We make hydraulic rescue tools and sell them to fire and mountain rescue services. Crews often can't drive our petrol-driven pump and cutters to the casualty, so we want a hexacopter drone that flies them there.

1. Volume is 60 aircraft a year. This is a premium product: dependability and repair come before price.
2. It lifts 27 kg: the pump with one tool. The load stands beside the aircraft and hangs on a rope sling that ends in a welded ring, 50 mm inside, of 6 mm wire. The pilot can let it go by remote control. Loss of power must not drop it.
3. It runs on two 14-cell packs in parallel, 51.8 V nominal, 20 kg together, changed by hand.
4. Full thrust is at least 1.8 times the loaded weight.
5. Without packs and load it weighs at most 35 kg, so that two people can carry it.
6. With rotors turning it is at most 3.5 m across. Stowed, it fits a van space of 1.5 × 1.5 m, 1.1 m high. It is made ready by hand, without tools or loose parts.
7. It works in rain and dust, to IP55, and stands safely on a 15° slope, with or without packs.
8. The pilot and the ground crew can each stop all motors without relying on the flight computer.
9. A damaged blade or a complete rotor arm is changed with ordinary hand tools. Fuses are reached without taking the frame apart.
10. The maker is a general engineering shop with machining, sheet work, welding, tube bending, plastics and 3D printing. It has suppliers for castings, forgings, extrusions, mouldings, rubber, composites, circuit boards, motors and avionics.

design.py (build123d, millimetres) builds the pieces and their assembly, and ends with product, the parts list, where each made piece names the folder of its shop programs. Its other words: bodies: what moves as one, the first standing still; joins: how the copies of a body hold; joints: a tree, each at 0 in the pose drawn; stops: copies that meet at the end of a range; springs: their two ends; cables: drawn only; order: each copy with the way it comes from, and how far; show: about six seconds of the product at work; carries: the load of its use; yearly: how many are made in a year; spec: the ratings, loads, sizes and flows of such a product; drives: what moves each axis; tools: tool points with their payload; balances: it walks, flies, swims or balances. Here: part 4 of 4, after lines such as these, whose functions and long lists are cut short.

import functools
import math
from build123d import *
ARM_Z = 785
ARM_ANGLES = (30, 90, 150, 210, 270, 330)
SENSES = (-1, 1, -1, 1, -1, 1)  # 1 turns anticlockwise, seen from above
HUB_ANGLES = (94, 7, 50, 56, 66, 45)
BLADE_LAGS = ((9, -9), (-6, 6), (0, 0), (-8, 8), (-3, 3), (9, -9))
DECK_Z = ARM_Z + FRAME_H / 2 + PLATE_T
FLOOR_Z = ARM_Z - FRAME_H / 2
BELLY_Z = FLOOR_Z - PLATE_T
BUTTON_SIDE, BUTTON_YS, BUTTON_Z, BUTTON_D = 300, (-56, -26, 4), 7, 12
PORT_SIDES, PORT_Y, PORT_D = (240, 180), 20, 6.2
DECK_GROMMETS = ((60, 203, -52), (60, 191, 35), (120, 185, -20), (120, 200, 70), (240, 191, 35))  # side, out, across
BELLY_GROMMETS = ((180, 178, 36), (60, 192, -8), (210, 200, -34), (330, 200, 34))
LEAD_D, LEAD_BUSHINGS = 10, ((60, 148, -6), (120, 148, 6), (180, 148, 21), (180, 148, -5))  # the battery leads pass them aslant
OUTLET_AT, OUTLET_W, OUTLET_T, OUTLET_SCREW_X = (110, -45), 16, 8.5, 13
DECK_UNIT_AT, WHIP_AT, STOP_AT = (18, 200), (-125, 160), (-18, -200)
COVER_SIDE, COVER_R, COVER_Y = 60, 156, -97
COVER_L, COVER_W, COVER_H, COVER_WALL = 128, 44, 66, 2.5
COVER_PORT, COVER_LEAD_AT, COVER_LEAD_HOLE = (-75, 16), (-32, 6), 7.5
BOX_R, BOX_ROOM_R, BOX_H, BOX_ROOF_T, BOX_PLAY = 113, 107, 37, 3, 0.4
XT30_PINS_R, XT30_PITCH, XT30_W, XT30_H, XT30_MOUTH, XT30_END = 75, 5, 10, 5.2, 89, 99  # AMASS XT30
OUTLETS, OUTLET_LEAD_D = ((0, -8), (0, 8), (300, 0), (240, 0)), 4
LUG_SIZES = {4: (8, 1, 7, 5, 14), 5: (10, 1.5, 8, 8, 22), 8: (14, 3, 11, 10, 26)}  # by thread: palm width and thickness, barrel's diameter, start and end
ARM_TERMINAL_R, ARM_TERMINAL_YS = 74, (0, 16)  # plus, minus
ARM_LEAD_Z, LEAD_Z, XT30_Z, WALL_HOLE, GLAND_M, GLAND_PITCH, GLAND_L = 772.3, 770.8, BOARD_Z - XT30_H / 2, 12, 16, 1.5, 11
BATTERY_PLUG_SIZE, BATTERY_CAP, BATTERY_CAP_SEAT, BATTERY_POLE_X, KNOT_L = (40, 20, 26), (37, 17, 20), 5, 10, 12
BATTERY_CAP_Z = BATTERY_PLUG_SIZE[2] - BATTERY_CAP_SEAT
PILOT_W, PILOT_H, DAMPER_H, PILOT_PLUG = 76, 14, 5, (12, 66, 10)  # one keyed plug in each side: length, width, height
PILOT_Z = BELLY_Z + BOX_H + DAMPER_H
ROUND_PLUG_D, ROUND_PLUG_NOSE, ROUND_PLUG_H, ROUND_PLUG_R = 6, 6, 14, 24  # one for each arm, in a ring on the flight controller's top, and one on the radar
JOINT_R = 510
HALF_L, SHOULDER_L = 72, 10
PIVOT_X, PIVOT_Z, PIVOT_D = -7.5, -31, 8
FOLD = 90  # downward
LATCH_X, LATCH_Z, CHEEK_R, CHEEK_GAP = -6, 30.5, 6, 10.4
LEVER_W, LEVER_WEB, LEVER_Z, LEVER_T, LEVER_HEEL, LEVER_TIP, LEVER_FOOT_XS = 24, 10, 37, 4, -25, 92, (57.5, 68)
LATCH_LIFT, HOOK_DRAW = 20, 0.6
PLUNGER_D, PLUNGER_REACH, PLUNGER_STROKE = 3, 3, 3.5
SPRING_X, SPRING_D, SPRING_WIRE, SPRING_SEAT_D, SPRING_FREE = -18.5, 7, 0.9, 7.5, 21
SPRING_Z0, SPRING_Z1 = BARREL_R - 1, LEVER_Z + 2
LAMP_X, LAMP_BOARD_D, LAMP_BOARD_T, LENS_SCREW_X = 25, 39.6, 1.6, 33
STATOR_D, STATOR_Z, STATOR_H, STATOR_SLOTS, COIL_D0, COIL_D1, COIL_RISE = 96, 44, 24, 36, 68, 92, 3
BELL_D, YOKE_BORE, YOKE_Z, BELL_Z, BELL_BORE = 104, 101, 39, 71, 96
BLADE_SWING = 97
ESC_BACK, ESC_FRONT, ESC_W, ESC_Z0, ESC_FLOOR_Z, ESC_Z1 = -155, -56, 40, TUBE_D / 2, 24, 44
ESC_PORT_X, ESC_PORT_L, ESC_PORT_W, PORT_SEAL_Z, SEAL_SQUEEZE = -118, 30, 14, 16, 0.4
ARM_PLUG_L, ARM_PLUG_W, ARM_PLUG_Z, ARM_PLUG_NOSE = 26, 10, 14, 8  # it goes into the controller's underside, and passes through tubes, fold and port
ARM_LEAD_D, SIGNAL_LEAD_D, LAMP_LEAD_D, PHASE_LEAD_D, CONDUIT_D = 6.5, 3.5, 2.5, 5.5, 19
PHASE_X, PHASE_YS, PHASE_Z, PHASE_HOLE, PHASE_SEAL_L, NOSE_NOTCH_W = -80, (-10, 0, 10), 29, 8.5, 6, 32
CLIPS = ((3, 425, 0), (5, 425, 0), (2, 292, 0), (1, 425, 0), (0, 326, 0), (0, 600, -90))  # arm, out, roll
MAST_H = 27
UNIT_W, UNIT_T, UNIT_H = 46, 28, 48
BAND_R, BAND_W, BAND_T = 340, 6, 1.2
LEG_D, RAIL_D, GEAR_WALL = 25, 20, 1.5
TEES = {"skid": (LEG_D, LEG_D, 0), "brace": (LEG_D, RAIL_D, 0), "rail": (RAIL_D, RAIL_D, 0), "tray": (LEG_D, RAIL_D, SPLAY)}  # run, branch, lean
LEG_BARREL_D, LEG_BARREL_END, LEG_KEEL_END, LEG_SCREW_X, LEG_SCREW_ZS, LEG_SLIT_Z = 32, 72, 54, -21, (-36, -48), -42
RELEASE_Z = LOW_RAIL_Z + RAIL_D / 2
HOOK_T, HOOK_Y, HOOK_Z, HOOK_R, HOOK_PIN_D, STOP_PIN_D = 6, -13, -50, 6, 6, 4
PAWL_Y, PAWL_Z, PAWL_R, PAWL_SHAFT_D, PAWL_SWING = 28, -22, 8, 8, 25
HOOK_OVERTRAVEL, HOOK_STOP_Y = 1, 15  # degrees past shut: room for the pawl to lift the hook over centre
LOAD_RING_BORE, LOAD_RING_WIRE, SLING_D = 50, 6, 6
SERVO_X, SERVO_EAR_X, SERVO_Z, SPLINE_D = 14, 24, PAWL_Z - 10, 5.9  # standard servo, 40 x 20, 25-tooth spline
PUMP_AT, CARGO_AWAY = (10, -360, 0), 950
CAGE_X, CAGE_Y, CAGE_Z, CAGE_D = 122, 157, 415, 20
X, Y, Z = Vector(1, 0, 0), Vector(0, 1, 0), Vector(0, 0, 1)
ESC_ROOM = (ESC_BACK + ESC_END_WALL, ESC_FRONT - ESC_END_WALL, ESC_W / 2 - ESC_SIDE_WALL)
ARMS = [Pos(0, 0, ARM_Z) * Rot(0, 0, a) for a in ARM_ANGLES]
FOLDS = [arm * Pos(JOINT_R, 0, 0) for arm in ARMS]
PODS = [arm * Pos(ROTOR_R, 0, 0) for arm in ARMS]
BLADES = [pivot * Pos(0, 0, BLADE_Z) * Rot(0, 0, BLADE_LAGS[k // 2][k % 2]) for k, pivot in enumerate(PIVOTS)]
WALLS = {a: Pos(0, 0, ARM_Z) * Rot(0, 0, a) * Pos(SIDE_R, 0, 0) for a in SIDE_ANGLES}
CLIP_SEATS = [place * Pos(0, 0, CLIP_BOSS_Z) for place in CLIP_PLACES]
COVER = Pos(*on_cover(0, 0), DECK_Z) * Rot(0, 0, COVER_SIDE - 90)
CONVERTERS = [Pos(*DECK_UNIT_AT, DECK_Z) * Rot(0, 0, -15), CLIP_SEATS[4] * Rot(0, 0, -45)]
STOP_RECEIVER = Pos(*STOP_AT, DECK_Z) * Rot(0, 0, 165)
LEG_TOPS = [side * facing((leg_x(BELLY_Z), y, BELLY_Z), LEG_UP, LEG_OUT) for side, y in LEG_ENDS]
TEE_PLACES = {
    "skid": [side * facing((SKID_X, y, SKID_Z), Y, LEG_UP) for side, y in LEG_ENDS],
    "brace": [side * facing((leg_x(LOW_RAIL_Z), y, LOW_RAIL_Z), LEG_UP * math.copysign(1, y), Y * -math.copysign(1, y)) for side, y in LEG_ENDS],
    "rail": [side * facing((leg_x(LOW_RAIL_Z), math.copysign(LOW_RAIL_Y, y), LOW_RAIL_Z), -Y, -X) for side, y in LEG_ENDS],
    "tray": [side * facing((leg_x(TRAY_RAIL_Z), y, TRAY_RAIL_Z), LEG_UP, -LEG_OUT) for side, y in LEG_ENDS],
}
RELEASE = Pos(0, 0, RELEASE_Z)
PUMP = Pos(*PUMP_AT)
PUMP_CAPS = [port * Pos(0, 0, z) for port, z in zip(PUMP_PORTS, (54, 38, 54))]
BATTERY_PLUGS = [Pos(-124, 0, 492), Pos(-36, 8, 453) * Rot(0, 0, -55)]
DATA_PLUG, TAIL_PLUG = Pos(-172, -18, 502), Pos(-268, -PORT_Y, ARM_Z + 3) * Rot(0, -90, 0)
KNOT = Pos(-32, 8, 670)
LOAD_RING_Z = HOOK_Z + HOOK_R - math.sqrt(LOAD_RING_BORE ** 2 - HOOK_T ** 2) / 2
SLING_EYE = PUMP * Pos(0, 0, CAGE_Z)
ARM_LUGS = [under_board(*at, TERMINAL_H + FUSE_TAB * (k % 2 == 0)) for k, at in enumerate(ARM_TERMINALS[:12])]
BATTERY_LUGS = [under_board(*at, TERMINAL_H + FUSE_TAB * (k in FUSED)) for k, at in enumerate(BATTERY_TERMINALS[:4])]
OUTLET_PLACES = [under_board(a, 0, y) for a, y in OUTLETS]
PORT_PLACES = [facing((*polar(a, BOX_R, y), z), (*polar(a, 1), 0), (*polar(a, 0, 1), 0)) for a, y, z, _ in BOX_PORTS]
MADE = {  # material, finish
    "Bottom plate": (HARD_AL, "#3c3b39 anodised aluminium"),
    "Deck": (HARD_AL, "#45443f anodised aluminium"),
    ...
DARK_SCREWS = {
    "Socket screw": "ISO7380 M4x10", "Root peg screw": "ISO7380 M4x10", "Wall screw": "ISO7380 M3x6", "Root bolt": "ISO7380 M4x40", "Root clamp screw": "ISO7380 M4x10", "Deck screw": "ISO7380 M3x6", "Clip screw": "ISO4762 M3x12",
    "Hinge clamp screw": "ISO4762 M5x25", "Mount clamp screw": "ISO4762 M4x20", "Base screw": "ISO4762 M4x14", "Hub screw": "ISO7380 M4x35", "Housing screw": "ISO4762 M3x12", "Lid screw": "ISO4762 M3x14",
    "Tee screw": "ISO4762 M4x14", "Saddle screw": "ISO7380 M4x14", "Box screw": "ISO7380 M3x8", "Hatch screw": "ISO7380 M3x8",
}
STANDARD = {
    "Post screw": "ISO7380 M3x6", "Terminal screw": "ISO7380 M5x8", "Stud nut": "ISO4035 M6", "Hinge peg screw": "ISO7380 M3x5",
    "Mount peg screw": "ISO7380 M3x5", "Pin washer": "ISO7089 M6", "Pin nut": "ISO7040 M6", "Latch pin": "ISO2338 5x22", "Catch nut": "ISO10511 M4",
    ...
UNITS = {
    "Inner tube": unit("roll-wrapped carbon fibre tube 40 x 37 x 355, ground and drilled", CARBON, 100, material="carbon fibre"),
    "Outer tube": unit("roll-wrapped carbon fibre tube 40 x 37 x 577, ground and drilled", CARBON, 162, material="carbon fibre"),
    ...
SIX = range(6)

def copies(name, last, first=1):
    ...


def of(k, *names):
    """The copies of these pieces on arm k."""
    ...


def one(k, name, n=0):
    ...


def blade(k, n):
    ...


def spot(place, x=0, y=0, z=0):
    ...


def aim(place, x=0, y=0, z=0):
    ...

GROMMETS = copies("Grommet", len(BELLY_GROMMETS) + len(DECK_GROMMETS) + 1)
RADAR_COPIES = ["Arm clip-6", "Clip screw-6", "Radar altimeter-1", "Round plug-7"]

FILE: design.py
PUMP_COPIES = [c for name in UNITS if name.startswith("Pump") for c in copies(name, {"Pump foot": 4, "Pump pad": 4, "Pump coupler": 2, "Pump cap": 3, "Pump cap pin": 2}.get(name, 1))]
bodies, joints, stops, springs, drives = {"frame": ["Bottom plate-1"]}, [], [], [], []
for k in SIX:
    n, fold = k + 1, FOLDS[k]
    bodies[f"arm {n}"] = RADAR_COPIES * (k == 0) + of(
        k, "Outer tube", "Outer hinge", "Hinge bush", "Catch pin", "Catch nut", "Motor mount", "Mount clamp screw", "Mount peg screw", "Motor base", "Base screw", "Stator core", "Stator winding", "Bearing outer ring",
        "Controller housing", "Housing screw", "Cable sleeve", "Phase sleeve", "Speed controller", "Heat pad", "Controller gasket", "Controller lid", "Lid screw", "Controller strap", "Strap screw",
        "Preload spring", "Arm plug", "Controller screw", "Phase lug", "Phase screw", "Lamp board", "Lens seal", "Lamp lens", "Lens screw") + of(k, "Hinge clamp screw")[1:] + of(k, "Hinge peg screw")[2:]
    bodies[f"latch {n}"], bodies[f"safety {n}"] = of(k, "Latch lever", "Plunger body"), of(k, "Plunger pin")
    bodies[f"rotor {n}"] = of(k, "Bell", "Magnet ring", "Motor shaft", "Bearing inner ring", "Bearing spacer", "Shaft retainer", "Retainer screw", "Propeller hub", "Hub plate", "Hub screw",
                              "Blade screw", "Blade nut", "Blade sleeve", "Blade washer", "Blade wave washer")
    stowed = {f"rotor {n}": (SENSES[k] * (ARM_ANGLES[k] + 90 - HUB_ANGLES[k])) % 360, f"blade {n}a": 90 - BLADE_LAGS[k][0], f"blade {n}b": -90 - BLADE_LAGS[k][1]}
    joints += [
        {"name": f"latch {n}", "type": "hinge", "on": "frame", "moves": f"latch {n}", "at": spot(fold, LATCH_X, 0, LATCH_Z), "axis": aim(fold, y=-1), "range": [0, LATCH_LIFT], "after": {f"safety {n}": PLUNGER_STROKE}},
        {"name": f"safety {n}", "type": "slide", "on": f"latch {n}", "moves": f"safety {n}", "at": spot(fold, LEVER_FOOT_XS[1], 0, LATCH_Z), "axis": aim(fold, 1), "range": [0, PLUNGER_STROKE], "holds_by": "hand"},
        {"name": f"fold {n}", "type": "hinge", "on": "frame", "moves": f"arm {n}", "at": spot(fold, PIVOT_X, 0, PIVOT_Z), "axis": aim(fold, y=1), "range": [0, FOLD],
         "after": {**stowed, f"safety {n}": PLUNGER_STROKE, f"latch {n}": LATCH_LIFT}, "holds_by": of(k, "Latch lever", "Catch pin")},
        {"name": f"rotor {n}", "type": "hinge", "on": f"arm {n}", "moves": f"rotor {n}", "at": spot(PODS[k], z=BELL_Z), "axis": [0, 0, SENSES[k]]}]
    for j, letter in enumerate("ab"):
        lag = BLADE_LAGS[k][j]
        bodies[f"blade {n}{letter}"] = [blade(k, j)]
        joints.append({"name": f"blade {n}{letter}", "type": "hinge", "on": f"rotor {n}", "moves": f"blade {n}{letter}", "at": spot(BLADES[2 * k + j]), "axis": [0, 0, 1],
                       "range": [-BLADE_SWING - lag, BLADE_SWING - lag], "holds_by": [one(k, "Blade washer", 2 * j + 1), blade(k, j)]})
    stops += [{"joint": f"fold {n}", "at": at, "between": of(k, "Outer hinge", "Inner hinge")} for at in (0, FOLD)]
    stops += [{"joint": f"latch {n}", "at": 0, "between": of(k, "Latch lever", "Outer hinge")}, {"joint": f"latch {n}", "at": LATCH_LIFT, "between": of(k, "Latch lever", "Inner hinge")}]
    stops += [{"joint": f"safety {n}", "at": at, "between": of(k, "Plunger pin", "Plunger body")} for at in (0, PLUNGER_STROKE)]
    springs.append({"copy": one(k, "Latch spring"), "from": ["frame", spot(fold, SPRING_X, 0, SPRING_Z0)], "to": [f"latch {n}", spot(fold, SPRING_X, 0, SPRING_Z1)]})
    drives.append({"joint": f"rotor {n}", "by": of(k, "Stator core", "Magnet ring"), "rated": 6, "peak": 11, "speed": 3900 * 6})
bodies.update({"hook": ["Release hook-1"], "pawl": ["Release pawl-1", "Pawl shaft-1", "Pawl set screw-1", "Servo output-1", "Spline screw-1"], "cargo": PUMP_COPIES + ["Sling eye-1"],
               "load ring": ["Load ring-1"]})
LET_GO, RING_DROP = {"pawl": PAWL_SWING, "hook": 90}, math.floor(RELEASE_Z + LOAD_RING_Z - LOAD_RING_BORE / 2 - LOAD_RING_WIRE - SLING_D)
joints += [
    {"name": "pawl", "type": "hinge", "on": "frame", "moves": "pawl", "at": spot(RELEASE, 0, PAWL_Y, PAWL_Z), "axis": [1, 0, 0], "range": [0, PAWL_SWING]},
    {"name": "hook", "type": "hinge", "on": "frame", "moves": "hook", "at": spot(RELEASE, 0, HOOK_Y, HOOK_Z), "axis": [-1, 0, 0], "range": [-HOOK_OVERTRAVEL, 90], "after": {"pawl": PAWL_SWING},
     "holds_by": ["Release hook-1", "Release pawl-1"]},
    {"name": "cargo", "type": "slide", "on": "frame", "moves": "cargo", "at": list(PUMP_AT), "axis": [0, -1, 0], "range": [0, CARGO_AWAY], "loose": True, "after": {**LET_GO, "load ring": RING_DROP}},
    {"name": "load ring", "type": "slide", "on": "cargo", "moves": "load ring", "at": spot(RELEASE, z=LOAD_RING_Z), "axis": [0, 0, -1], "range": [0, RING_DROP], "loose": True, "after": LET_GO}]
stops += [{"joint": "hook", "at": at, "between": ["Release hook-1", pin]} for at, pin in zip((-HOOK_OVERTRAVEL, 90), copies("Stop pin", 2))]
drives.append({"joint": "pawl", "by": ["Release servo-1", "Servo output-1"], "rated": 1, "peak": 3, "speed": 300})

# ---------------------------------------------------------------- joins
joins = []
for k in SIX:
    joins += [[*of(k, a, b), how] for a, b, how in (
        ("Inner tube", "Inner hinge", "clamp"), ("Outer tube", "Outer hinge", "clamp"), ("Outer tube", "Motor mount", "clamp"), ("Latch pin", "Inner hinge", "press"),
        ("Hinge pin", "Inner hinge", "press"), ("Lamp board", "Motor mount", "glue"), ("Stator core", "Motor base", "glue"), ("Magnet ring", "Bell", "glue"), ("Motor shaft", "Bell", "press"), ("Cable sleeve", "Controller housing", "press"),
        ("Heat pad", "Speed controller", "glue"), ("Arm plug", "Speed controller", "press"))]
    joins += [[c, one(k, b), how] for a, b, how in (("Root clamp", "Inner tube", "clamp"), ("Hinge bush", "Outer hinge", "press"), ("Phase sleeve", "Controller housing", "press"), ("Bearing inner ring", "Motor shaft", "press")) for c in of(k, a)]
    joins += [[pin, one(k, name), "press"] for pin, name in zip(of(k, "Root dowel"), ("Root socket", "Root socket", "Root clamp"))]
    joins += [[one(k, "Bearing outer ring"), one(k, "Motor base"), "press"], [one(k, "Arm clip"), f"{'Outer' if CLIPS[k][1] > JOINT_R else 'Inner'} tube-{CLIPS[k][0] + 1}", "clamp"]]

for k in range(4):
    side, end = k // 2, k % 2
    joins += [[*of(k, "Leg", name), "clamp"] for name in ("Leg socket", "Skid tee", "Brace tee", "Tray tee")]
    joins += [[one(k, a), one(m, b), how] for a, b, m, how in (
        ("Skid tee", "Skid", side, "clamp"), ("Brace tee", "Side brace", side, "clamp"), ("Rail tee", "Side brace", side, "clamp"), ("Rail tee", "Cargo rail", end, "clamp"), ("Tray tee", "Tray rail", end, "clamp"),
        ("Skid sleeve", "Skid", side, "press"), ("Small socket", "Power board", 0, "solder"), ("Small plug", "Small socket", k, "press"), ("Lead bushing", "Bottom plate", 0, "snap"),
        ("Signal plug", "Flight controller", 0, "press"), ("Gel damper", "Power box", 0, "glue"), ("Gel damper", "Flight controller", 0, "glue"))]
joins += [[saddle, f"Tray rail-{k // 3 + 1}" if k < 6 else f"Cargo rail-{k // 2 - 2}", "clamp"] for k, saddle in enumerate(copies("Saddle", 10))]
joins += [[g, "Bottom plate-1" if k < len(BELLY_GROMMETS) else "Deck-1", "snap"] for k, g in enumerate(GROMMETS)]
joins += [[c, "Power board-1", "solder"] for c in copies("Battery terminal", 6) + copies("Arm terminal", 18)]
joins += [[c, "Flight controller-1" if k < 6 else "Radar altimeter-1", "press"] for k, c in enumerate(copies("Round plug", 7))]
joins += [[c, "Power box-1", "press"] for name, count in (("Hatch insert", 12), ("Post insert", 7), ("Arm lead seal", 12), ("Outlet seal", 4)) for c in copies(name, count)]
joins += [[*of(k, "Battery plug cap", "Battery plug"), "press"] for k in (0, 1)]
joins += [["Data radio-1", "Deck-1", "glue"], ["Port grommet-1", "Port wall-2", "snap"], ["Leg antenna-1", "Leg-4", "clamp"], ["Lead band-1", "Inner tube-4", "tie"],
          *[[pin, "Release body-1", "press"] for pin in ("Hook pin-1", "Stop pin-1", "Stop pin-2")]]


# ---------------------------------------------------------------- order of assembly
# The steps name only the pieces, and each lead goes in with its plug, lug or seal
# An arm's harness is pushed plug first down the outer tube; the plug is drawn up through the port, and the lamp's lead on to the tip. Its lugs and round plug go through the inner tube as the arm is hung.
def put(what, way=None, travel=40):
    return {"put": [what] if isinstance(what, str) else what, **({"from": list(way), "travel": travel} if way else {})}


def group(name, *steps):
    return {"group": name, "steps": list(steps)}


UP, DOWN = (0, 0, 1), (0, 0, -1)


def outer_arm_steps(k):
    n = k + 1
    out, back, left, right = (aim(ARMS[k], *v) for v in ((1, 0), (-1, 0), (0, 1), (0, -1)))
    bearings = [[one(k, "Bearing outer ring", j), one(k, "Bearing inner ring", j)] for j in (0, 1)]
    return [
        group(f"stator {n}", put(of(k, "Stator core", "Stator winding"))),
        group(f"bell {n}", put(of(k, "Bell")), put(of(k, "Motor shaft"), UP, 60), put(of(k, "Magnet ring"), DOWN)),
        group(f"motor {n}", put(of(k, "Motor base")), put(bearings[0], DOWN), put(of(k, "Bearing spacer", "Preload spring"), UP), put(bearings[1], UP), put(f"@stator {n}", UP),
              put(f"@bell {n}", UP, 60), put(of(k, "Shaft retainer"), DOWN), put(of(k, "Retainer screw"), DOWN)),
        group(f"pod {n}", put(of(k, "Motor mount")), put(f"@motor {n}", UP), put(of(k, "Base screw"), DOWN, 80), put(of(k, "Controller housing"), back), put(of(k, "Housing screw"), back, 130)),
        group(f"outer hinge {n}", put(of(k, "Outer hinge")), put(one(k, "Hinge bush"), right), put(one(k, "Hinge bush", 1), left), put(of(k, "Catch pin"), left), put(of(k, "Catch nut"), right)),
        group(f"outer arm {n}", put(of(k, "Outer tube")), put(f"@pod {n}", out, 200), put(one(k, "Mount peg screw"), right), put(one(k, "Mount peg screw", 1), left), put(of(k, "Mount clamp screw"), left),
              put(of(k, "Controller strap"), DOWN, 70), put(of(k, "Strap screw")[:2], right), put(of(k, "Strap screw")[2:], left), put(of(k, "Cable sleeve"), UP), put(of(k, "Phase sleeve"), back, 20),
              {"put": of(k, "Arm plug"), "path": [[0, 0, 1 - ESC_FLOOR_Z], [round(480 * v, 2) for v in back]]},
              *[put(of(k, name), UP) for name in ("Speed controller", "Controller screw", "Phase lug", "Phase screw", "Heat pad", "Controller gasket", "Controller lid", "Lid screw")],
              *[put(of(k, name), out) for name in ("Lamp board", "Lens seal", "Lamp lens")], put(one(k, "Lens screw"), right), put(one(k, "Lens screw", 1), left),
              *[put("Arm clip-6", back, 120), put("Clip screw-6", DOWN)] * (k == 0),
              put(f"@outer hinge {n}", back, 80), put(one(k, "Hinge peg screw", 2), right), put(one(k, "Hinge peg screw", 3), left), put(one(k, "Hinge clamp screw", 1), left),
              *[put("Radar altimeter-1", left)] * (k == 0))]


def arm_steps(k):
    n = k + 1
    out, left, right = (aim(ARMS[k], *v) for v in ((1, 0), (0, 1), (0, -1)))
    clips = [j for j, (arm, r, _) in enumerate(CLIPS) if arm == k and r < JOINT_R]
    return [*[step for j in clips for step in (put(one(j, "Arm clip"), out, 240), put(one(j, "Clip screw"), left))],
            put(of(k, "Inner hinge"), out, 80), put(one(k, "Hinge peg screw"), right), put(one(k, "Hinge peg screw", 1), left), put(one(k, "Hinge clamp screw"), left),
            *outer_arm_steps(k), put(f"@outer arm {n}", out, 60), put(of(k, "Hinge pin"), right, 50), *[put(of(k, name), left) for name in ("Disc springs", "Pin washer", "Pin nut")],
            put(of(k, "Latch spring"), UP), put(of(k, "Latch lever"), UP), put(of(k, "Latch pin"), left), put(of(k, "Plunger body", "Plunger pin"), out, 50)]


def propeller_steps(k):
    washers = of(k, "Blade washer")
    stack = (of(k, "Blade sleeve"), washers[::2], [blade(k, 0), blade(k, 1)], washers[1::2], of(k, "Blade wave washer"), of(k, "Hub plate"), of(k, "Blade screw"))
    return [group(f"propeller {k + 1}", put(of(k, "Propeller hub")), *[put(what, UP) for what in stack], put(of(k, "Blade nut"), DOWN)), put(f"@propeller {k + 1}", UP), put(of(k, "Hub screw"), UP)]


def tee_screws(kind, k):
    first = 8 * list(TEES).index(kind) + 2 * k + 1
    return put(copies("Tee screw", first + 1, first), aim(TEE_PLACES[kind][k], y=1))


def gear_steps():
    """The centre frame is the jig. Each tube stops on a shoulder, and as the legs splay, a rail fits between them at one height only. The clamps are tightened last."""
    legs = [aim(top, z=-1) for top in LEG_TOPS]
    low = [put("Cargo rail-1"), put("Rail tee-1", (1, 0, 0), 60), put("Rail tee-3", (-1, 0, 0), 60), put("Side brace-1", (0, -1, 0), 260), put("Side brace-2", (0, -1, 0), 260),
           put("@rear cargo rail", (0, 1, 0), 130), *[put(one(k, "Brace tee"), (0, 2 * (k % 2) - 1, 0), 60) for k in range(4)]]
    steps = [put(copies("Leg socket", 4), DOWN), put(copies("Leg socket bolt", 12), UP, 70), put(copies("Leg", 4, 3), legs[2], 80), put("Leg antenna-1", legs[2], 700)]
    for end in (0, 1):
        steps += [group(f"tray rail {end + 1}", put(one(end, "Tray rail")), put(one(end, "Tray tee"), (1, 0, 0), 60), put(one(end + 2, "Tray tee"), (-1, 0, 0), 60)), put(f"@tray rail {end + 1}", legs[2], 400)]
    steps += [group("rear cargo rail", put("Cargo rail-2"), put("Rail tee-2", (1, 0, 0), 60), put("Rail tee-4", (-1, 0, 0), 60)), group("low frame", *low), put("@low frame", legs[2], 220),
              put(copies("Leg", 2), legs[0], 800)]
    for side in (0, 1):
        pair = (2 * side, 2 * side + 1)
        steps += [group(f"skid {side + 1}", put(one(side, "Skid")), *[put(one(k, "Skid tee"), (0, 2 * (k % 2) - 1, 0), 340) for k in pair],
                        *[put(one(k, "Skid sleeve"), (0, (2 * (k % 2) - 1) * (1 - 2 * side), 0), 200) for k in pair]), put(f"@skid {side + 1}", legs[2 * side], 60)]
    return steps + [put(copies("Leg clamp screw", 2 * k + 2, 2 * k + 1), aim(LEG_TOPS[k], y=1)) for k in range(4)] + [tee_screws(kind, k) for kind in TEES for k in range(4)]


BUTTON_OUT = aim(WALLS[BUTTON_SIDE], 1)
order = [
    group("button wall", put("Button wall-1"), put(copies("Push button", 3), BUTTON_OUT), put(copies("Button nut", 3), aim(WALLS[BUTTON_SIDE], -1))),
    put("Bottom plate-1"), put(GROMMETS[:len(BELLY_GROMMETS)] + copies("Lead bushing", 4), UP),
    *[step for k in SIX for name, pins in (("Root socket", of(k, "Root dowel")[:2]), ("Root clamp", of(k, "Root dowel")[2:]))
      for step in (group(f"{name.lower()} {k + 1}", put(one(k, name)), put(pins, DOWN)), put(f"@{name.lower()} {k + 1}", UP, 60))],
    put(copies("Socket screw", 24) + copies("Root clamp screw", 6), DOWN),
    put(copies("Side wall", 3) + copies("Port wall", 2), UP, 60), put("@button wall", UP, 60), put(copies("Wall screw", 12), DOWN), put("Status lamp-1", aim(WALLS[PORT_SIDES[0]], 1)),
    put("Lamp nut-1", aim(WALLS[PORT_SIDES[0]], -1), 20), put("Port grommet-1", aim(WALLS[PORT_SIDES[1]], 1)),
    *[put(one(k, "Inner tube"), aim(ARMS[k], 1), 160) for k in SIX], put(copies("Root clamp", 12)[1::2], UP), put(copies("Root bolt", 6), DOWN, 50),
    group("power board", put("Power board-1"), put(copies("Arm terminal", 18) + copies("Small socket", 4) + copies("Battery terminal", 6), DOWN)),
    group("power box", put("Power box-1"), put(copies("Hatch insert", 12) + copies("Post insert", 7), DOWN), put("@power board", DOWN), put(copies("Post screw", 7), DOWN),
          put(copies("Arm fuse", 6) + copies("Main fuse", 2), DOWN), put(copies("Terminal screw", 18, 13) + copies("Main fuse screw", 2), DOWN),
          *[put(one(k, "Lead gland"), aim(PORT_PLACES[16 + k], z=1)) for k in range(4)], put(copies("Cable lug", 4), DOWN), put(copies("Battery lug screw", 4), DOWN),
          *[put(one(k, name), aim(OUTLET_PLACES[k], 1)) for k in range(4) for name in ("Small plug", "Outlet seal")]),
    put("@power box", UP, 60), put(copies("Box screw", 6), UP, 60), put(copies("Gel damper", 4), UP), put("Flight controller-1", UP),
    *gear_steps(),
    group("release", put("Release body-1"), put(copies("Stop pin", 2), (-1, 0, 0)), put("Load ring-1", DOWN), put("Release hook-1", (0, 1, 0), 70), put("Hook pin-1", (-1, 0, 0)),
          put("Release pawl-1", (0, 1, 0)), put("Pawl shaft-1", (1, 0, 0)), put("Pawl set screw-1", (0, 1, 0)), put(["Release servo-1", "Servo output-1"], (1, 0, 0)),
          put(copies("Servo screw", 4), (1, 0, 0), 60), put("Spline screw-1", (-1, 0, 0)), put("Release plate-1", UP), put(copies("Release bolt", 2), UP)),
    {"put": ["@release"], "path": [[0, 0, 115], [0, -600, 0]]}, put(copies("Saddle", 10, 7), DOWN), put(copies("Saddle screw", 20, 13), UP),
    {"put": ["Tray-1"], "path": [[0, 0, 20], [0, -700, 0]]}, put(copies("Saddle", 6), DOWN), put(copies("Saddle screw", 12), UP),
    group("deck", put("Deck-1"), put(GROMMETS[len(BELLY_GROMMETS):], UP), put(["Converter-1", "Whip antenna-1", "Stop receiver-1", "Payload socket-1", "Data radio-1"], UP), put(copies("Stud nut", 3), DOWN)),
    put("@deck", UP), put(copies("Socket screw", 48, 25) + copies("Wall screw", 24, 13) + copies("Root peg screw", 6) + copies("Root clamp screw", 12, 7), UP),
    put(copies("Root bolt", 12, 7), UP, 50),
    put("Radio cover-1", UP, 70), put(copies("Deck screw", 5), UP),
    *[step for k in SIX for step in arm_steps(k)],
    put(copies("Arm lug", 12), DOWN), put(copies("Terminal screw", 12), DOWN), *[put(one(k, "Arm lead seal"), aim(PORT_PLACES[k], z=-1), 9) for k in range(12)],
    put("Hatch gasket-1", DOWN), put("Belly hatch-1", DOWN), put(copies("Hatch screw", 12), DOWN), *[put(one(k, "Signal plug"), aim(Rot(0, 0, 90 * k), 1), 15) for k in range(4)], put(copies("Round plug", 7), UP),
    put(["Blade antenna-1", "Blade antenna-2", "Receiver mast-1", "Radio receiver-1", "Converter-2"], UP), put("Satellite receiver-1", UP),
    put(["Lead sleeve-1", *copies("Battery plug cap", 2)], DOWN), put(["Battery plug-1", "Battery plug-2", "Battery data plug-1"], DOWN), put("Payload plug-1", (-1, 0, 0)),
    {"put": ["Lead band-1"], "in_place": "tied"},
    *[step for k in SIX for step in propeller_steps(k)],
    group("cargo", put(PUMP_COPIES)), put("@cargo", (0, -1, 0), 400), {"put": ["Sling eye-1"], "in_place": "tied"}]

# ---------------------------------------------------------------- cables
# Main rail, 51.8 V (58.8 full), 245 A in a hover at 78 kg and 630 A for seconds: two packs on the tray, 123 A and 315 A each. A pack's way is a 250 A anti-spark plug (400 A peak),
#   two 25 mm2 silicone leads, 350 A terminals and a 225 A fuse, which bears 315 A for over a minute. The packs, which aren't fitted, have their own protection board, fuse and thermistor,
#   read through the data plug. Pulling both plugs isolates the aircraft. Controllers and converters bear 100 V; the surge clamp conducts from 67 V and holds 97 V at most.
#   Each arm, 41 A in hover and 105 A for seconds: 180 A terminals, an 80 A fuse, an 8 AWG silicone pair and a 120 A plug to its 120 A speed controller; three 10 AWG phase leads go on to the stator.
#   Four fused XT30 sockets feed the two converters, the payload socket on the deck and the payload plug.
# 12 V rail, 2 x 5 A, redundant: both converters feed the flight controller, which supplies servo (2 A), data radio, receivers, radar and status lamp through their signal leads.
# 12 V lamp outputs, 0.1 A: one in each speed controller, through the arm plug to the socket of the lamp board at the arm's tip.
# Signals: one cable from the flight controller's plugs to each speed controller (throttle, telemetry, enable), to the servo and to each sensor; the controllers sense the rotors from the windings.
# Stop: the controllers' gate drivers are fed only through the 12 V enable loop, which is wired from plug to plug, past the flight controller's processor. The middle push button opens it on the ground,
#   and a relay in the radio receiver opens it from the pilot's stop switch. A relay in the stop receiver opens it from the ground crew's hand-held sender. The other buttons switch the avionics on and, with the loop open, work the release.
RED, DARK = "#d0202c rubber", "black rubber"
WORLD = Location()
cables = []


def via(place, at, way, body="frame"):
    return [body, spot(place, *at), aim(place, *way)]


def radial(angle, out, across, z, way):
    return via(Rot(0, 0, angle), (out, across, z), way)


def at_pilot(angle, across):
    """Into the plug in one of the flight controller's four sides."""
    return [radial(angle, PILOT_W / 2 + PILOT_PLUG[0] + out, across, PILOT_Z + PILOT_H / 2 - 2, (-1, 0, 0)) for out in (3, 0)]


def cable(d, finish, *through):
    cables.append({"d": d, "finish": finish, "through": list(through)})


def down_through(grommet, across, out=0):
    """Down through a deck grommet, and inward under the deck."""
    a, r, y = grommet
    return [radial(a, r + out, y + across, DECK_Z + 2, DOWN), radial(a, r + out, y + across, DECK_Z - 5, DOWN), radial(a, r + out - 12, y + across, DECK_Z - 17, (-1, 0, 0))]


def at_outlet(k, way):
    """From an outlet's plug out through its seal."""
    return [radial(OUTLETS[k][0], r, OUTLETS[k][1], XT30_Z, way) for r in (XT30_END, BOX_R + 1)]


OUT, IN = (1, 0, 0), (-1, 0, 0)
SLACK_PITCH, SLACK_WAVE = 43, 10  # the leads lie in waves in both tubes, which hold 65 for the 45 that folding takes
CONDUIT_XS, CONDUIT_Z = (-85, 45), -7  # a corrugated conduit, fast in the outer tube and free in the inner, guards the leads at the fold and pushes them back in
SIGNAL_LOOP = ((ROUND_PLUG_R, PILOT_Z + PILOT_H + ROUND_PLUG_H, UP), (44, 849, OUT), (76, 822, (1, 0, -1)), (BOX_R, PILOT_Z - 2, OUT))  # out, height, way: from the round plug down through the deck's opening
ARM_LEADS = ((ARM_LEAD_D, RED, -3.4, -2, -3, 21), (ARM_LEAD_D, DARK, 3.4, -2, 4, 28), (SIGNAL_LEAD_D, "white rubber", 0, 3, -9, 14))  # diameter, finish, y and z in the tube, x in the plug, bend under it
for k in SIX:
    arm, pod, body = ARMS[k], PODS[k], f"arm {k + 1}"
    for j, (d, finish, y, z, x, bend) in enumerate(ARM_LEADS):
        if j < 2:
            start = [via(ARM_LUGS[2 * k + j], (LUG_SIZES[5][4], 0, LUG_SIZES[5][2] / 2), OUT), *[via(arm, (r, ARM_TERMINAL_YS[j], ARM_LEAD_Z - ARM_Z), OUT) for r in (BOX_ROOM_R, BOX_R)]]
        else:
            start = [via(arm, (r, 0, high - ARM_Z), way) for r, high, way in SIGNAL_LOOP]
        inner, outer = ([via(arm, (first + n * SLACK_PITCH, y, z - SLACK_WAVE * (-1) ** n), OUT, on) for n in range(count)] for first, count, on in ((170, 6, "frame"), (590, 8, body)))
        cable(d, finish, *start, *inner, *[via(FOLDS[k], (at, y, z + CONDUIT_Z + 1), OUT, on) for at, on in ((CONDUIT_XS[0], "frame"), (-SHOULDER_L, "frame"), (SHOULDER_L, body), (CONDUIT_XS[1], body))],
              *outer, via(pod, (ESC_PORT_X + x - bend, 0, ARM_PLUG_Z - bend), OUT, body), via(pod, (ESC_PORT_X + x, 0, ARM_PLUG_Z), UP, body))
    cable(CONDUIT_D, "black plastic", *[via(FOLDS[k], (at, 0, CONDUIT_Z), OUT, on) for at, on in ((CONDUIT_XS[0], "frame"), (-SHOULDER_L, "frame"), (SHOULDER_L, body), (CONDUIT_XS[1], body))])
    for y in PHASE_YS:
        cable(PHASE_LEAD_D, DARK, via(pod, (PHASE_X + LUG_SIZES[4][4], y, PHASE_Z), OUT, body), via(pod, (ESC_ROOM[1] + PHASE_SEAL_L, y, PHASE_Z), OUT, body),
              via(pod, (-41.5, y, STATOR_Z - COIL_RISE), (0.38, 0, 1), body))
    cable(LAMP_LEAD_D, DARK, via(pod, (ESC_PORT_X + 10, 0, ARM_PLUG_Z), DOWN, body), *[via(pod, (ESC_PORT_X + 30 * n, 0, 10 * (-1) ** n), OUT, body) for n in (1, 2, 3)], via(pod, (LAMP_X, 0, 0), OUT, body))

LEAD_BEND = 3.1 * LEAD_D
for lug, port, (a, _, v), plug, side, finish in zip(BATTERY_LUGS, PORT_PLACES[16:], LEAD_BUSHINGS, (1, 1, 0, 0), (1, -1, 1, -1), (RED, DARK, DARK, RED)):
    below = radial(a, BOX_R + GLAND_L + LEAD_BEND, v, LEAD_Z - LEAD_BEND, DOWN)
    if plug:
        start, knot = Vector(below[1]), Vector(spot(KNOT, side * LEAD_D / 2))
        way = Vector(knot.X - start.X, knot.Y - start.Y).normalized()
        hang = [*[via(WORLD, at, way) for at in (start + LEAD_BEND * (way - Z), knot - LEAD_BEND * (way - Z))], via(WORLD, knot, DOWN), via(WORLD, knot - KNOT_L * Z, DOWN)]
    else:
        hang = [via(WORLD, (-128, -side * LEAD_D / 2 - 3, 660), DOWN)]
    cable(LEAD_D, finish, via(lug, (LUG_SIZES[8][4], 0, LUG_SIZES[8][2] / 2), OUT), via(port, (0, 0, GLAND_L), UP), below, *hang,
          via(BATTERY_PLUGS[plug], (side * BATTERY_POLE_X, 0, BATTERY_CAP_Z + BATTERY_CAP[2]), DOWN))
cable(4, DARK, via(DATA_PLUG, (0, 0, 28), UP), via(WORLD, (-150, -22, 650), (0.1, 0, 1)), radial(*BELLY_GROMMETS[0], BELLY_Z - 4, UP), radial(*BELLY_GROMMETS[0], FLOOR_Z + 6, UP),
      radial(180, 130, 24, 799, IN), *at_pilot(180, 6))

for j, place in enumerate(CONVERTERS[::-1]):
    (a, y), grommet = OUTLETS[j], DECK_GROMMETS[j]
    feed = [radial(60, 142, -24 + 14 * j, 803, (-1, -0.4, 0)), radial(30, 135 - 6 * j, 0, 805, (0, -1, 0)), radial(a, 144 - 6 * j, y + 26, 796, (0, -1, -0.6)), *at_outlet(j, IN)[::-1]]
    for s, finish, end in ((1, RED, feed), (-1, DARK, [radial(60, 130, 14 * j - 6, 797, IN), *at_pilot(90, 7 * j - 21)])):
        loop = [via(place, (3 * s, 0, UNIT_H + 5), UP), via(place, (12 * s, 12, UNIT_H + 24), (s, 1.3, 0)), via(place, (20 * s, 28, UNIT_H), (0, 0.1, -1))]
        behind = via(place, (36, 22 + 2 * s, 24), (0.8, -0.8, -0.3)) if j else via(place, (-50, 26 + 2 * s, 20), (-1, 0, 0))
        cable(OUTLET_LEAD_D if s > 0 else 3, finish, *loop, behind, *down_through(grommet, 2 * s, 1.5), *end)
cable(OUTLET_LEAD_D, RED, *at_outlet(2, OUT), radial(300, 132, 22, 784, (-0.2, 1, 0)), radial(330, 125, -4, 783, (-0.2, 1, 0)), via(WORLD, (*OUTLET_AT, DECK_Z - 6), UP))
cable(OUTLET_LEAD_D, DARK, *at_outlet(3, OUT), radial(240, 135, -24, 794, (-0.2, -1, 0.4)), radial(210, 130, 0, 804, (0, -1, 0)), radial(180, 160, PORT_Y, 800, OUT),
      via(WALLS[180], (-16, PORT_Y, 0), OUT), via(WALLS[180], (4, PORT_Y, 0), OUT), via(TAIL_PLUG, (0, 0, 0), UP))
for j, y in enumerate(BUTTON_YS):
    cable(2.5, DARK, via(WALLS[BUTTON_SIDE], (-18, y, BUTTON_Z), IN), radial(BUTTON_SIDE, 150, 4 * j - 14, 796, IN), *at_pilot(270, 12 + 5 * j))
cable(2, DARK, via(WALLS[PORT_SIDES[0]], (-12, PORT_Y, 0), IN), radial(PORT_SIDES[0], 130, 5, 796, IN), *at_pilot(270, -16))

cable(3, RED, via(CLIP_SEATS[2], (0, 0, MAST_H + 42), UP), via(CLIP_SEATS[2], (14, -8, MAST_H + 60), (1, -0.6, 0)), via(CLIP_SEATS[2], (36, -22, MAST_H + 20), DOWN), via(ARMS[2], (300, -28, 22), IN),
      via(ARMS[2], (250, -36, 33), (-1, 0, 0.2)), via(ARMS[2], (222, -40, 42), IN), *down_through(DECK_GROMMETS[3], 0), radial(120, 150, 30, 800, (-1, -0.5, 0)), *at_pilot(90, 22))
cable(3, DARK, via(CLIP_SEATS[3], (0, 0, 39), UP), via(CLIP_SEATS[3], (-8, 14, 56), (-0.6, 1, 0)), via(CLIP_SEATS[3], (-24, 32, 20), (-0.4, 0, -1)), via(ARMS[1], (370, 20, 13), IN),
      via(ARMS[1], (295, 23, 16), IN), via(ARMS[1], (245, 42, 33), (-1, 0.7, 0.2)), via(ARMS[1], (186, 72, 43), (-1, 0.4, 0)), *down_through(DECK_GROMMETS[2], 0), *at_pilot(90, 14))
cable(3, DARK, via(ARMS[0], (600, 40, 38 + ROUND_PLUG_H), UP, "arm 1"), via(ARMS[0], (584, 42, 86), IN, "arm 1"), via(ARMS[0], (556, 36, 20), (-0.4, 0, -1), "arm 1"), via(ARMS[0], (470, 30, -6), IN), via(ARMS[0], (380, 22, 2), IN),
      via(ARMS[0], (300, 27, 8), (-1, 0.1, 0.1)), via(ARMS[0], (250, 48, 33), (-1, 0.3, 0.5)), via(ARMS[0], (216, 56, 43), IN), *down_through(DECK_GROMMETS[0], 0, -2.4), radial(60, 130, -12, 799, IN), *at_pilot(0, 28))
RADIO_PORT = (COVER_SIDE, COVER_R + COVER_PORT[1], COVER_Y - COVER_PORT[0])
for (a, r, y), port in zip(BELLY_GROMMETS[2:], ((180, 28), (0, -12))):
    arm, s = ARMS[ARM_ANGLES.index(a)], math.copysign(1, y)
    cable(2, DARK, via(arm, (414, 0, 38), IN), via(arm, (392, 18 * s, 16), (-1, 0.4 * s, -1)), via(arm, (BAND_R, 21 * s, 0), IN), via(arm, (290, 22 * s, -16), (-1, 0, -0.2)), via(arm, (250, 28 * s, -31), (-1, 0, -0.2)),
          via(arm, (r + 10, y, -39), IN), radial(a, r, y, BELLY_Z - 3, UP), radial(a, r, y, FLOOR_Z + 6, UP), via(arm, (170, 42 * s, 14), IN), via(arm, (130, 42 * s, 16), IN), *at_pilot(*port))
for s, finish, top in ((1, RED, (-44, 6, COVER_H + 10)), (-1, DARK, (-46, 8, COVER_H + 18))):
    x, y = COVER_LEAD_AT[0] - 1.7 * s, COVER_LEAD_AT[1]
    cable(3, finish, via(COVER, (x, y, 46), UP), via(COVER, (x, y, COVER_H - 1), UP), via(COVER, top, IN), via(COVER, (COVER_PORT[0] + 2, COVER_PORT[1] - 8 * s, 46), DOWN),
          *down_through(RADIO_PORT, 0, -2 * s), radial(60, 110, -14 - 2 * s, 799, IN), *at_pilot(*((0, 15), (90, -28))[s < 0]))
cable(2, DARK, via(WORLD, (*WHIP_AT, DECK_Z - 8), DOWN), radial(120, 190, 28, DECK_Z - 20, (-1, -0.3, 0)), radial(120, 120, 8, 797, IN), *at_pilot(90, 28))
cable(3, DARK, via(STOP_RECEIVER, (0, 0, 39), UP), via(STOP_RECEIVER, (25, -2, 62), OUT), via(STOP_RECEIVER, (50, -4, 36), DOWN), *down_through(DECK_GROMMETS[4], 0), *at_pilot(270, -8))
cable(2, DARK, via(LEG_TOPS[3], (LEG_D / 2 + 4.5, 0, -LEG_BARREL_END - 2), UP), via(LEG_TOPS[3], (26, 16, -50), (0, 0.6, 1)), via(WORLD, (-200, 84, 716), (0.1, -1, 0)), radial(180, 180.5, 38, BELLY_Z - 5, UP),
      radial(180, 180.5, 38, FLOOR_Z + 8, UP), radial(180, 130, 30, 799, IN), *at_pilot(180, 13))
cable(3, DARK, via(RELEASE, (SERVO_X + 38, PAWL_Y, SERVO_Z), OUT), via(RELEASE, (130, 36, -20), OUT), via(RELEASE, (260, 38, -22), OUT), via(RELEASE, (296, 76, -24), (0.5, 1, 0.1)), via(LEG_TOPS[1], (-18, -8, -540), UP), via(LEG_TOPS[1], (-14, 14, -490), (0.2, 0.3, 1)), via(LEG_TOPS[1], (-4, 22, -430), UP),
      via(LEG_TOPS[1], (-6, 15, -300), UP), via(LEG_TOPS[1], (-14, 20, -95), (-0.4, 0, 1)), radial(*BELLY_GROMMETS[1], BELLY_Z - 5, UP), radial(*BELLY_GROMMETS[1], FLOOR_Z + 8, UP), radial(60, 150, -14, 797, IN), *at_pilot(90, -7))
cable(SLING_D, "#1c1c1e plastic", via(RELEASE, (0, -LOAD_RING_WIRE / 2, LOAD_RING_Z - LOAD_RING_BORE / 2 - LOAD_RING_WIRE / 2), (0, -1, -0.2), "load ring"), via(PUMP, (0, 260, 40), (0, -1, 0), "cargo"),
      via(PUMP, (0, 165, 220), (0, -0.1, 1), "cargo"), via(PUMP, (0, 110, 368), (0, -1, 0.5), "cargo"), via(SLING_EYE, (0, (CAGE_D + 3) / 2, 0), (0, -1, 0.3), "cargo"))
for cap, side in zip(PUMP_CAPS[::2], (-1, 1)):
    cable(1, "chrome", via(cap, (3.5 * side, 0, 24), (side, -0.5, 0), "cargo"), via(cap, (20 + 55 * side, 20 * side - 35, -10), (0, 0.3, -1), "cargo"), via(cap, (16 * side, 10 * side, -54), (-side, 0.3, -0.6), "cargo"))
cable(8, "#a0242c rubber", via(PUMP, (-102, 0, 172), DOWN, "cargo"), via(PUMP, (-84, -20, 112), (1, -0.3, -0.6), "cargo"))

STOW = {name: value for joint in joints if joint["name"].startswith("fold") for name, value in joint["after"].items()}
SPUN = 4 * 360
product = {
    "name": "Hexacopter search and rescue drone",
    "yearly": 60,
    "pieces": {**{name: {"folder": name.lower().replace(" ", "_"), "material": material, "finish": finish} for name, (material, finish) in MADE.items()},
               **{name: {"bought": size, "finish": "blackened steel"} for name, size in DARK_SCREWS.items()}, **{name: {"bought": size} for name, size in STANDARD.items()}, **UNITS},
    "bodies": bodies, "joins": joins, "joints": joints, "stops": stops, "springs": springs, "drives": drives, "cables": cables, "order": order,
    "tools": [{"on": "Release hook-1", "at": spot(RELEASE, 0, 0, HOOK_Z + HOOK_R), "payload_kg": 27}],
    "carries": [{"on": ["Release hook-1"], "newtons": 270}, {"on": ["Tray-1"], "newtons": 200}],
    "balances": True,
    "show": [
        {"move": {**{f"rotor {k + 1}": 720 for k in SIX}, **{f"blade {k + 1}{letter}": -BLADE_LAGS[k][j] for k in SIX for j, letter in enumerate("ab")}}, "light": True, "seconds": 1.2},
        {"move": {**{f"rotor {k + 1}": 1080 for k in SIX}, "pawl": PAWL_SWING}, "seconds": 0.5, "steady": True},
        {"move": {**{f"rotor {k + 1}": 1260 for k in SIX}, "hook": 90}, "seconds": 0.25, "steady": True},
        {"move": {**{f"rotor {k + 1}": SPUN for k in SIX}, "load ring": RING_DROP}, "seconds": 0.25, "steady": True},
        {"move": {**{name: SPUN + value for name, value in STOW.items() if name.startswith("rotor")}, "cargo": CARGO_AWAY}, "seconds": 0.9},
        {"move": {name: value for name, value in STOW.items() if name.startswith(("blade", "safety"))}, "seconds": 1},
        {"move": {f"latch {k + 1}": LATCH_LIFT for k in SIX}, "seconds": 0.4},
        {"move": {f"fold {k + 1}": FOLD for k in SIX}, "seconds": 1.7}],
    "spec": {"grams": 28700, "volts": 51.8, "ip": 55},
}
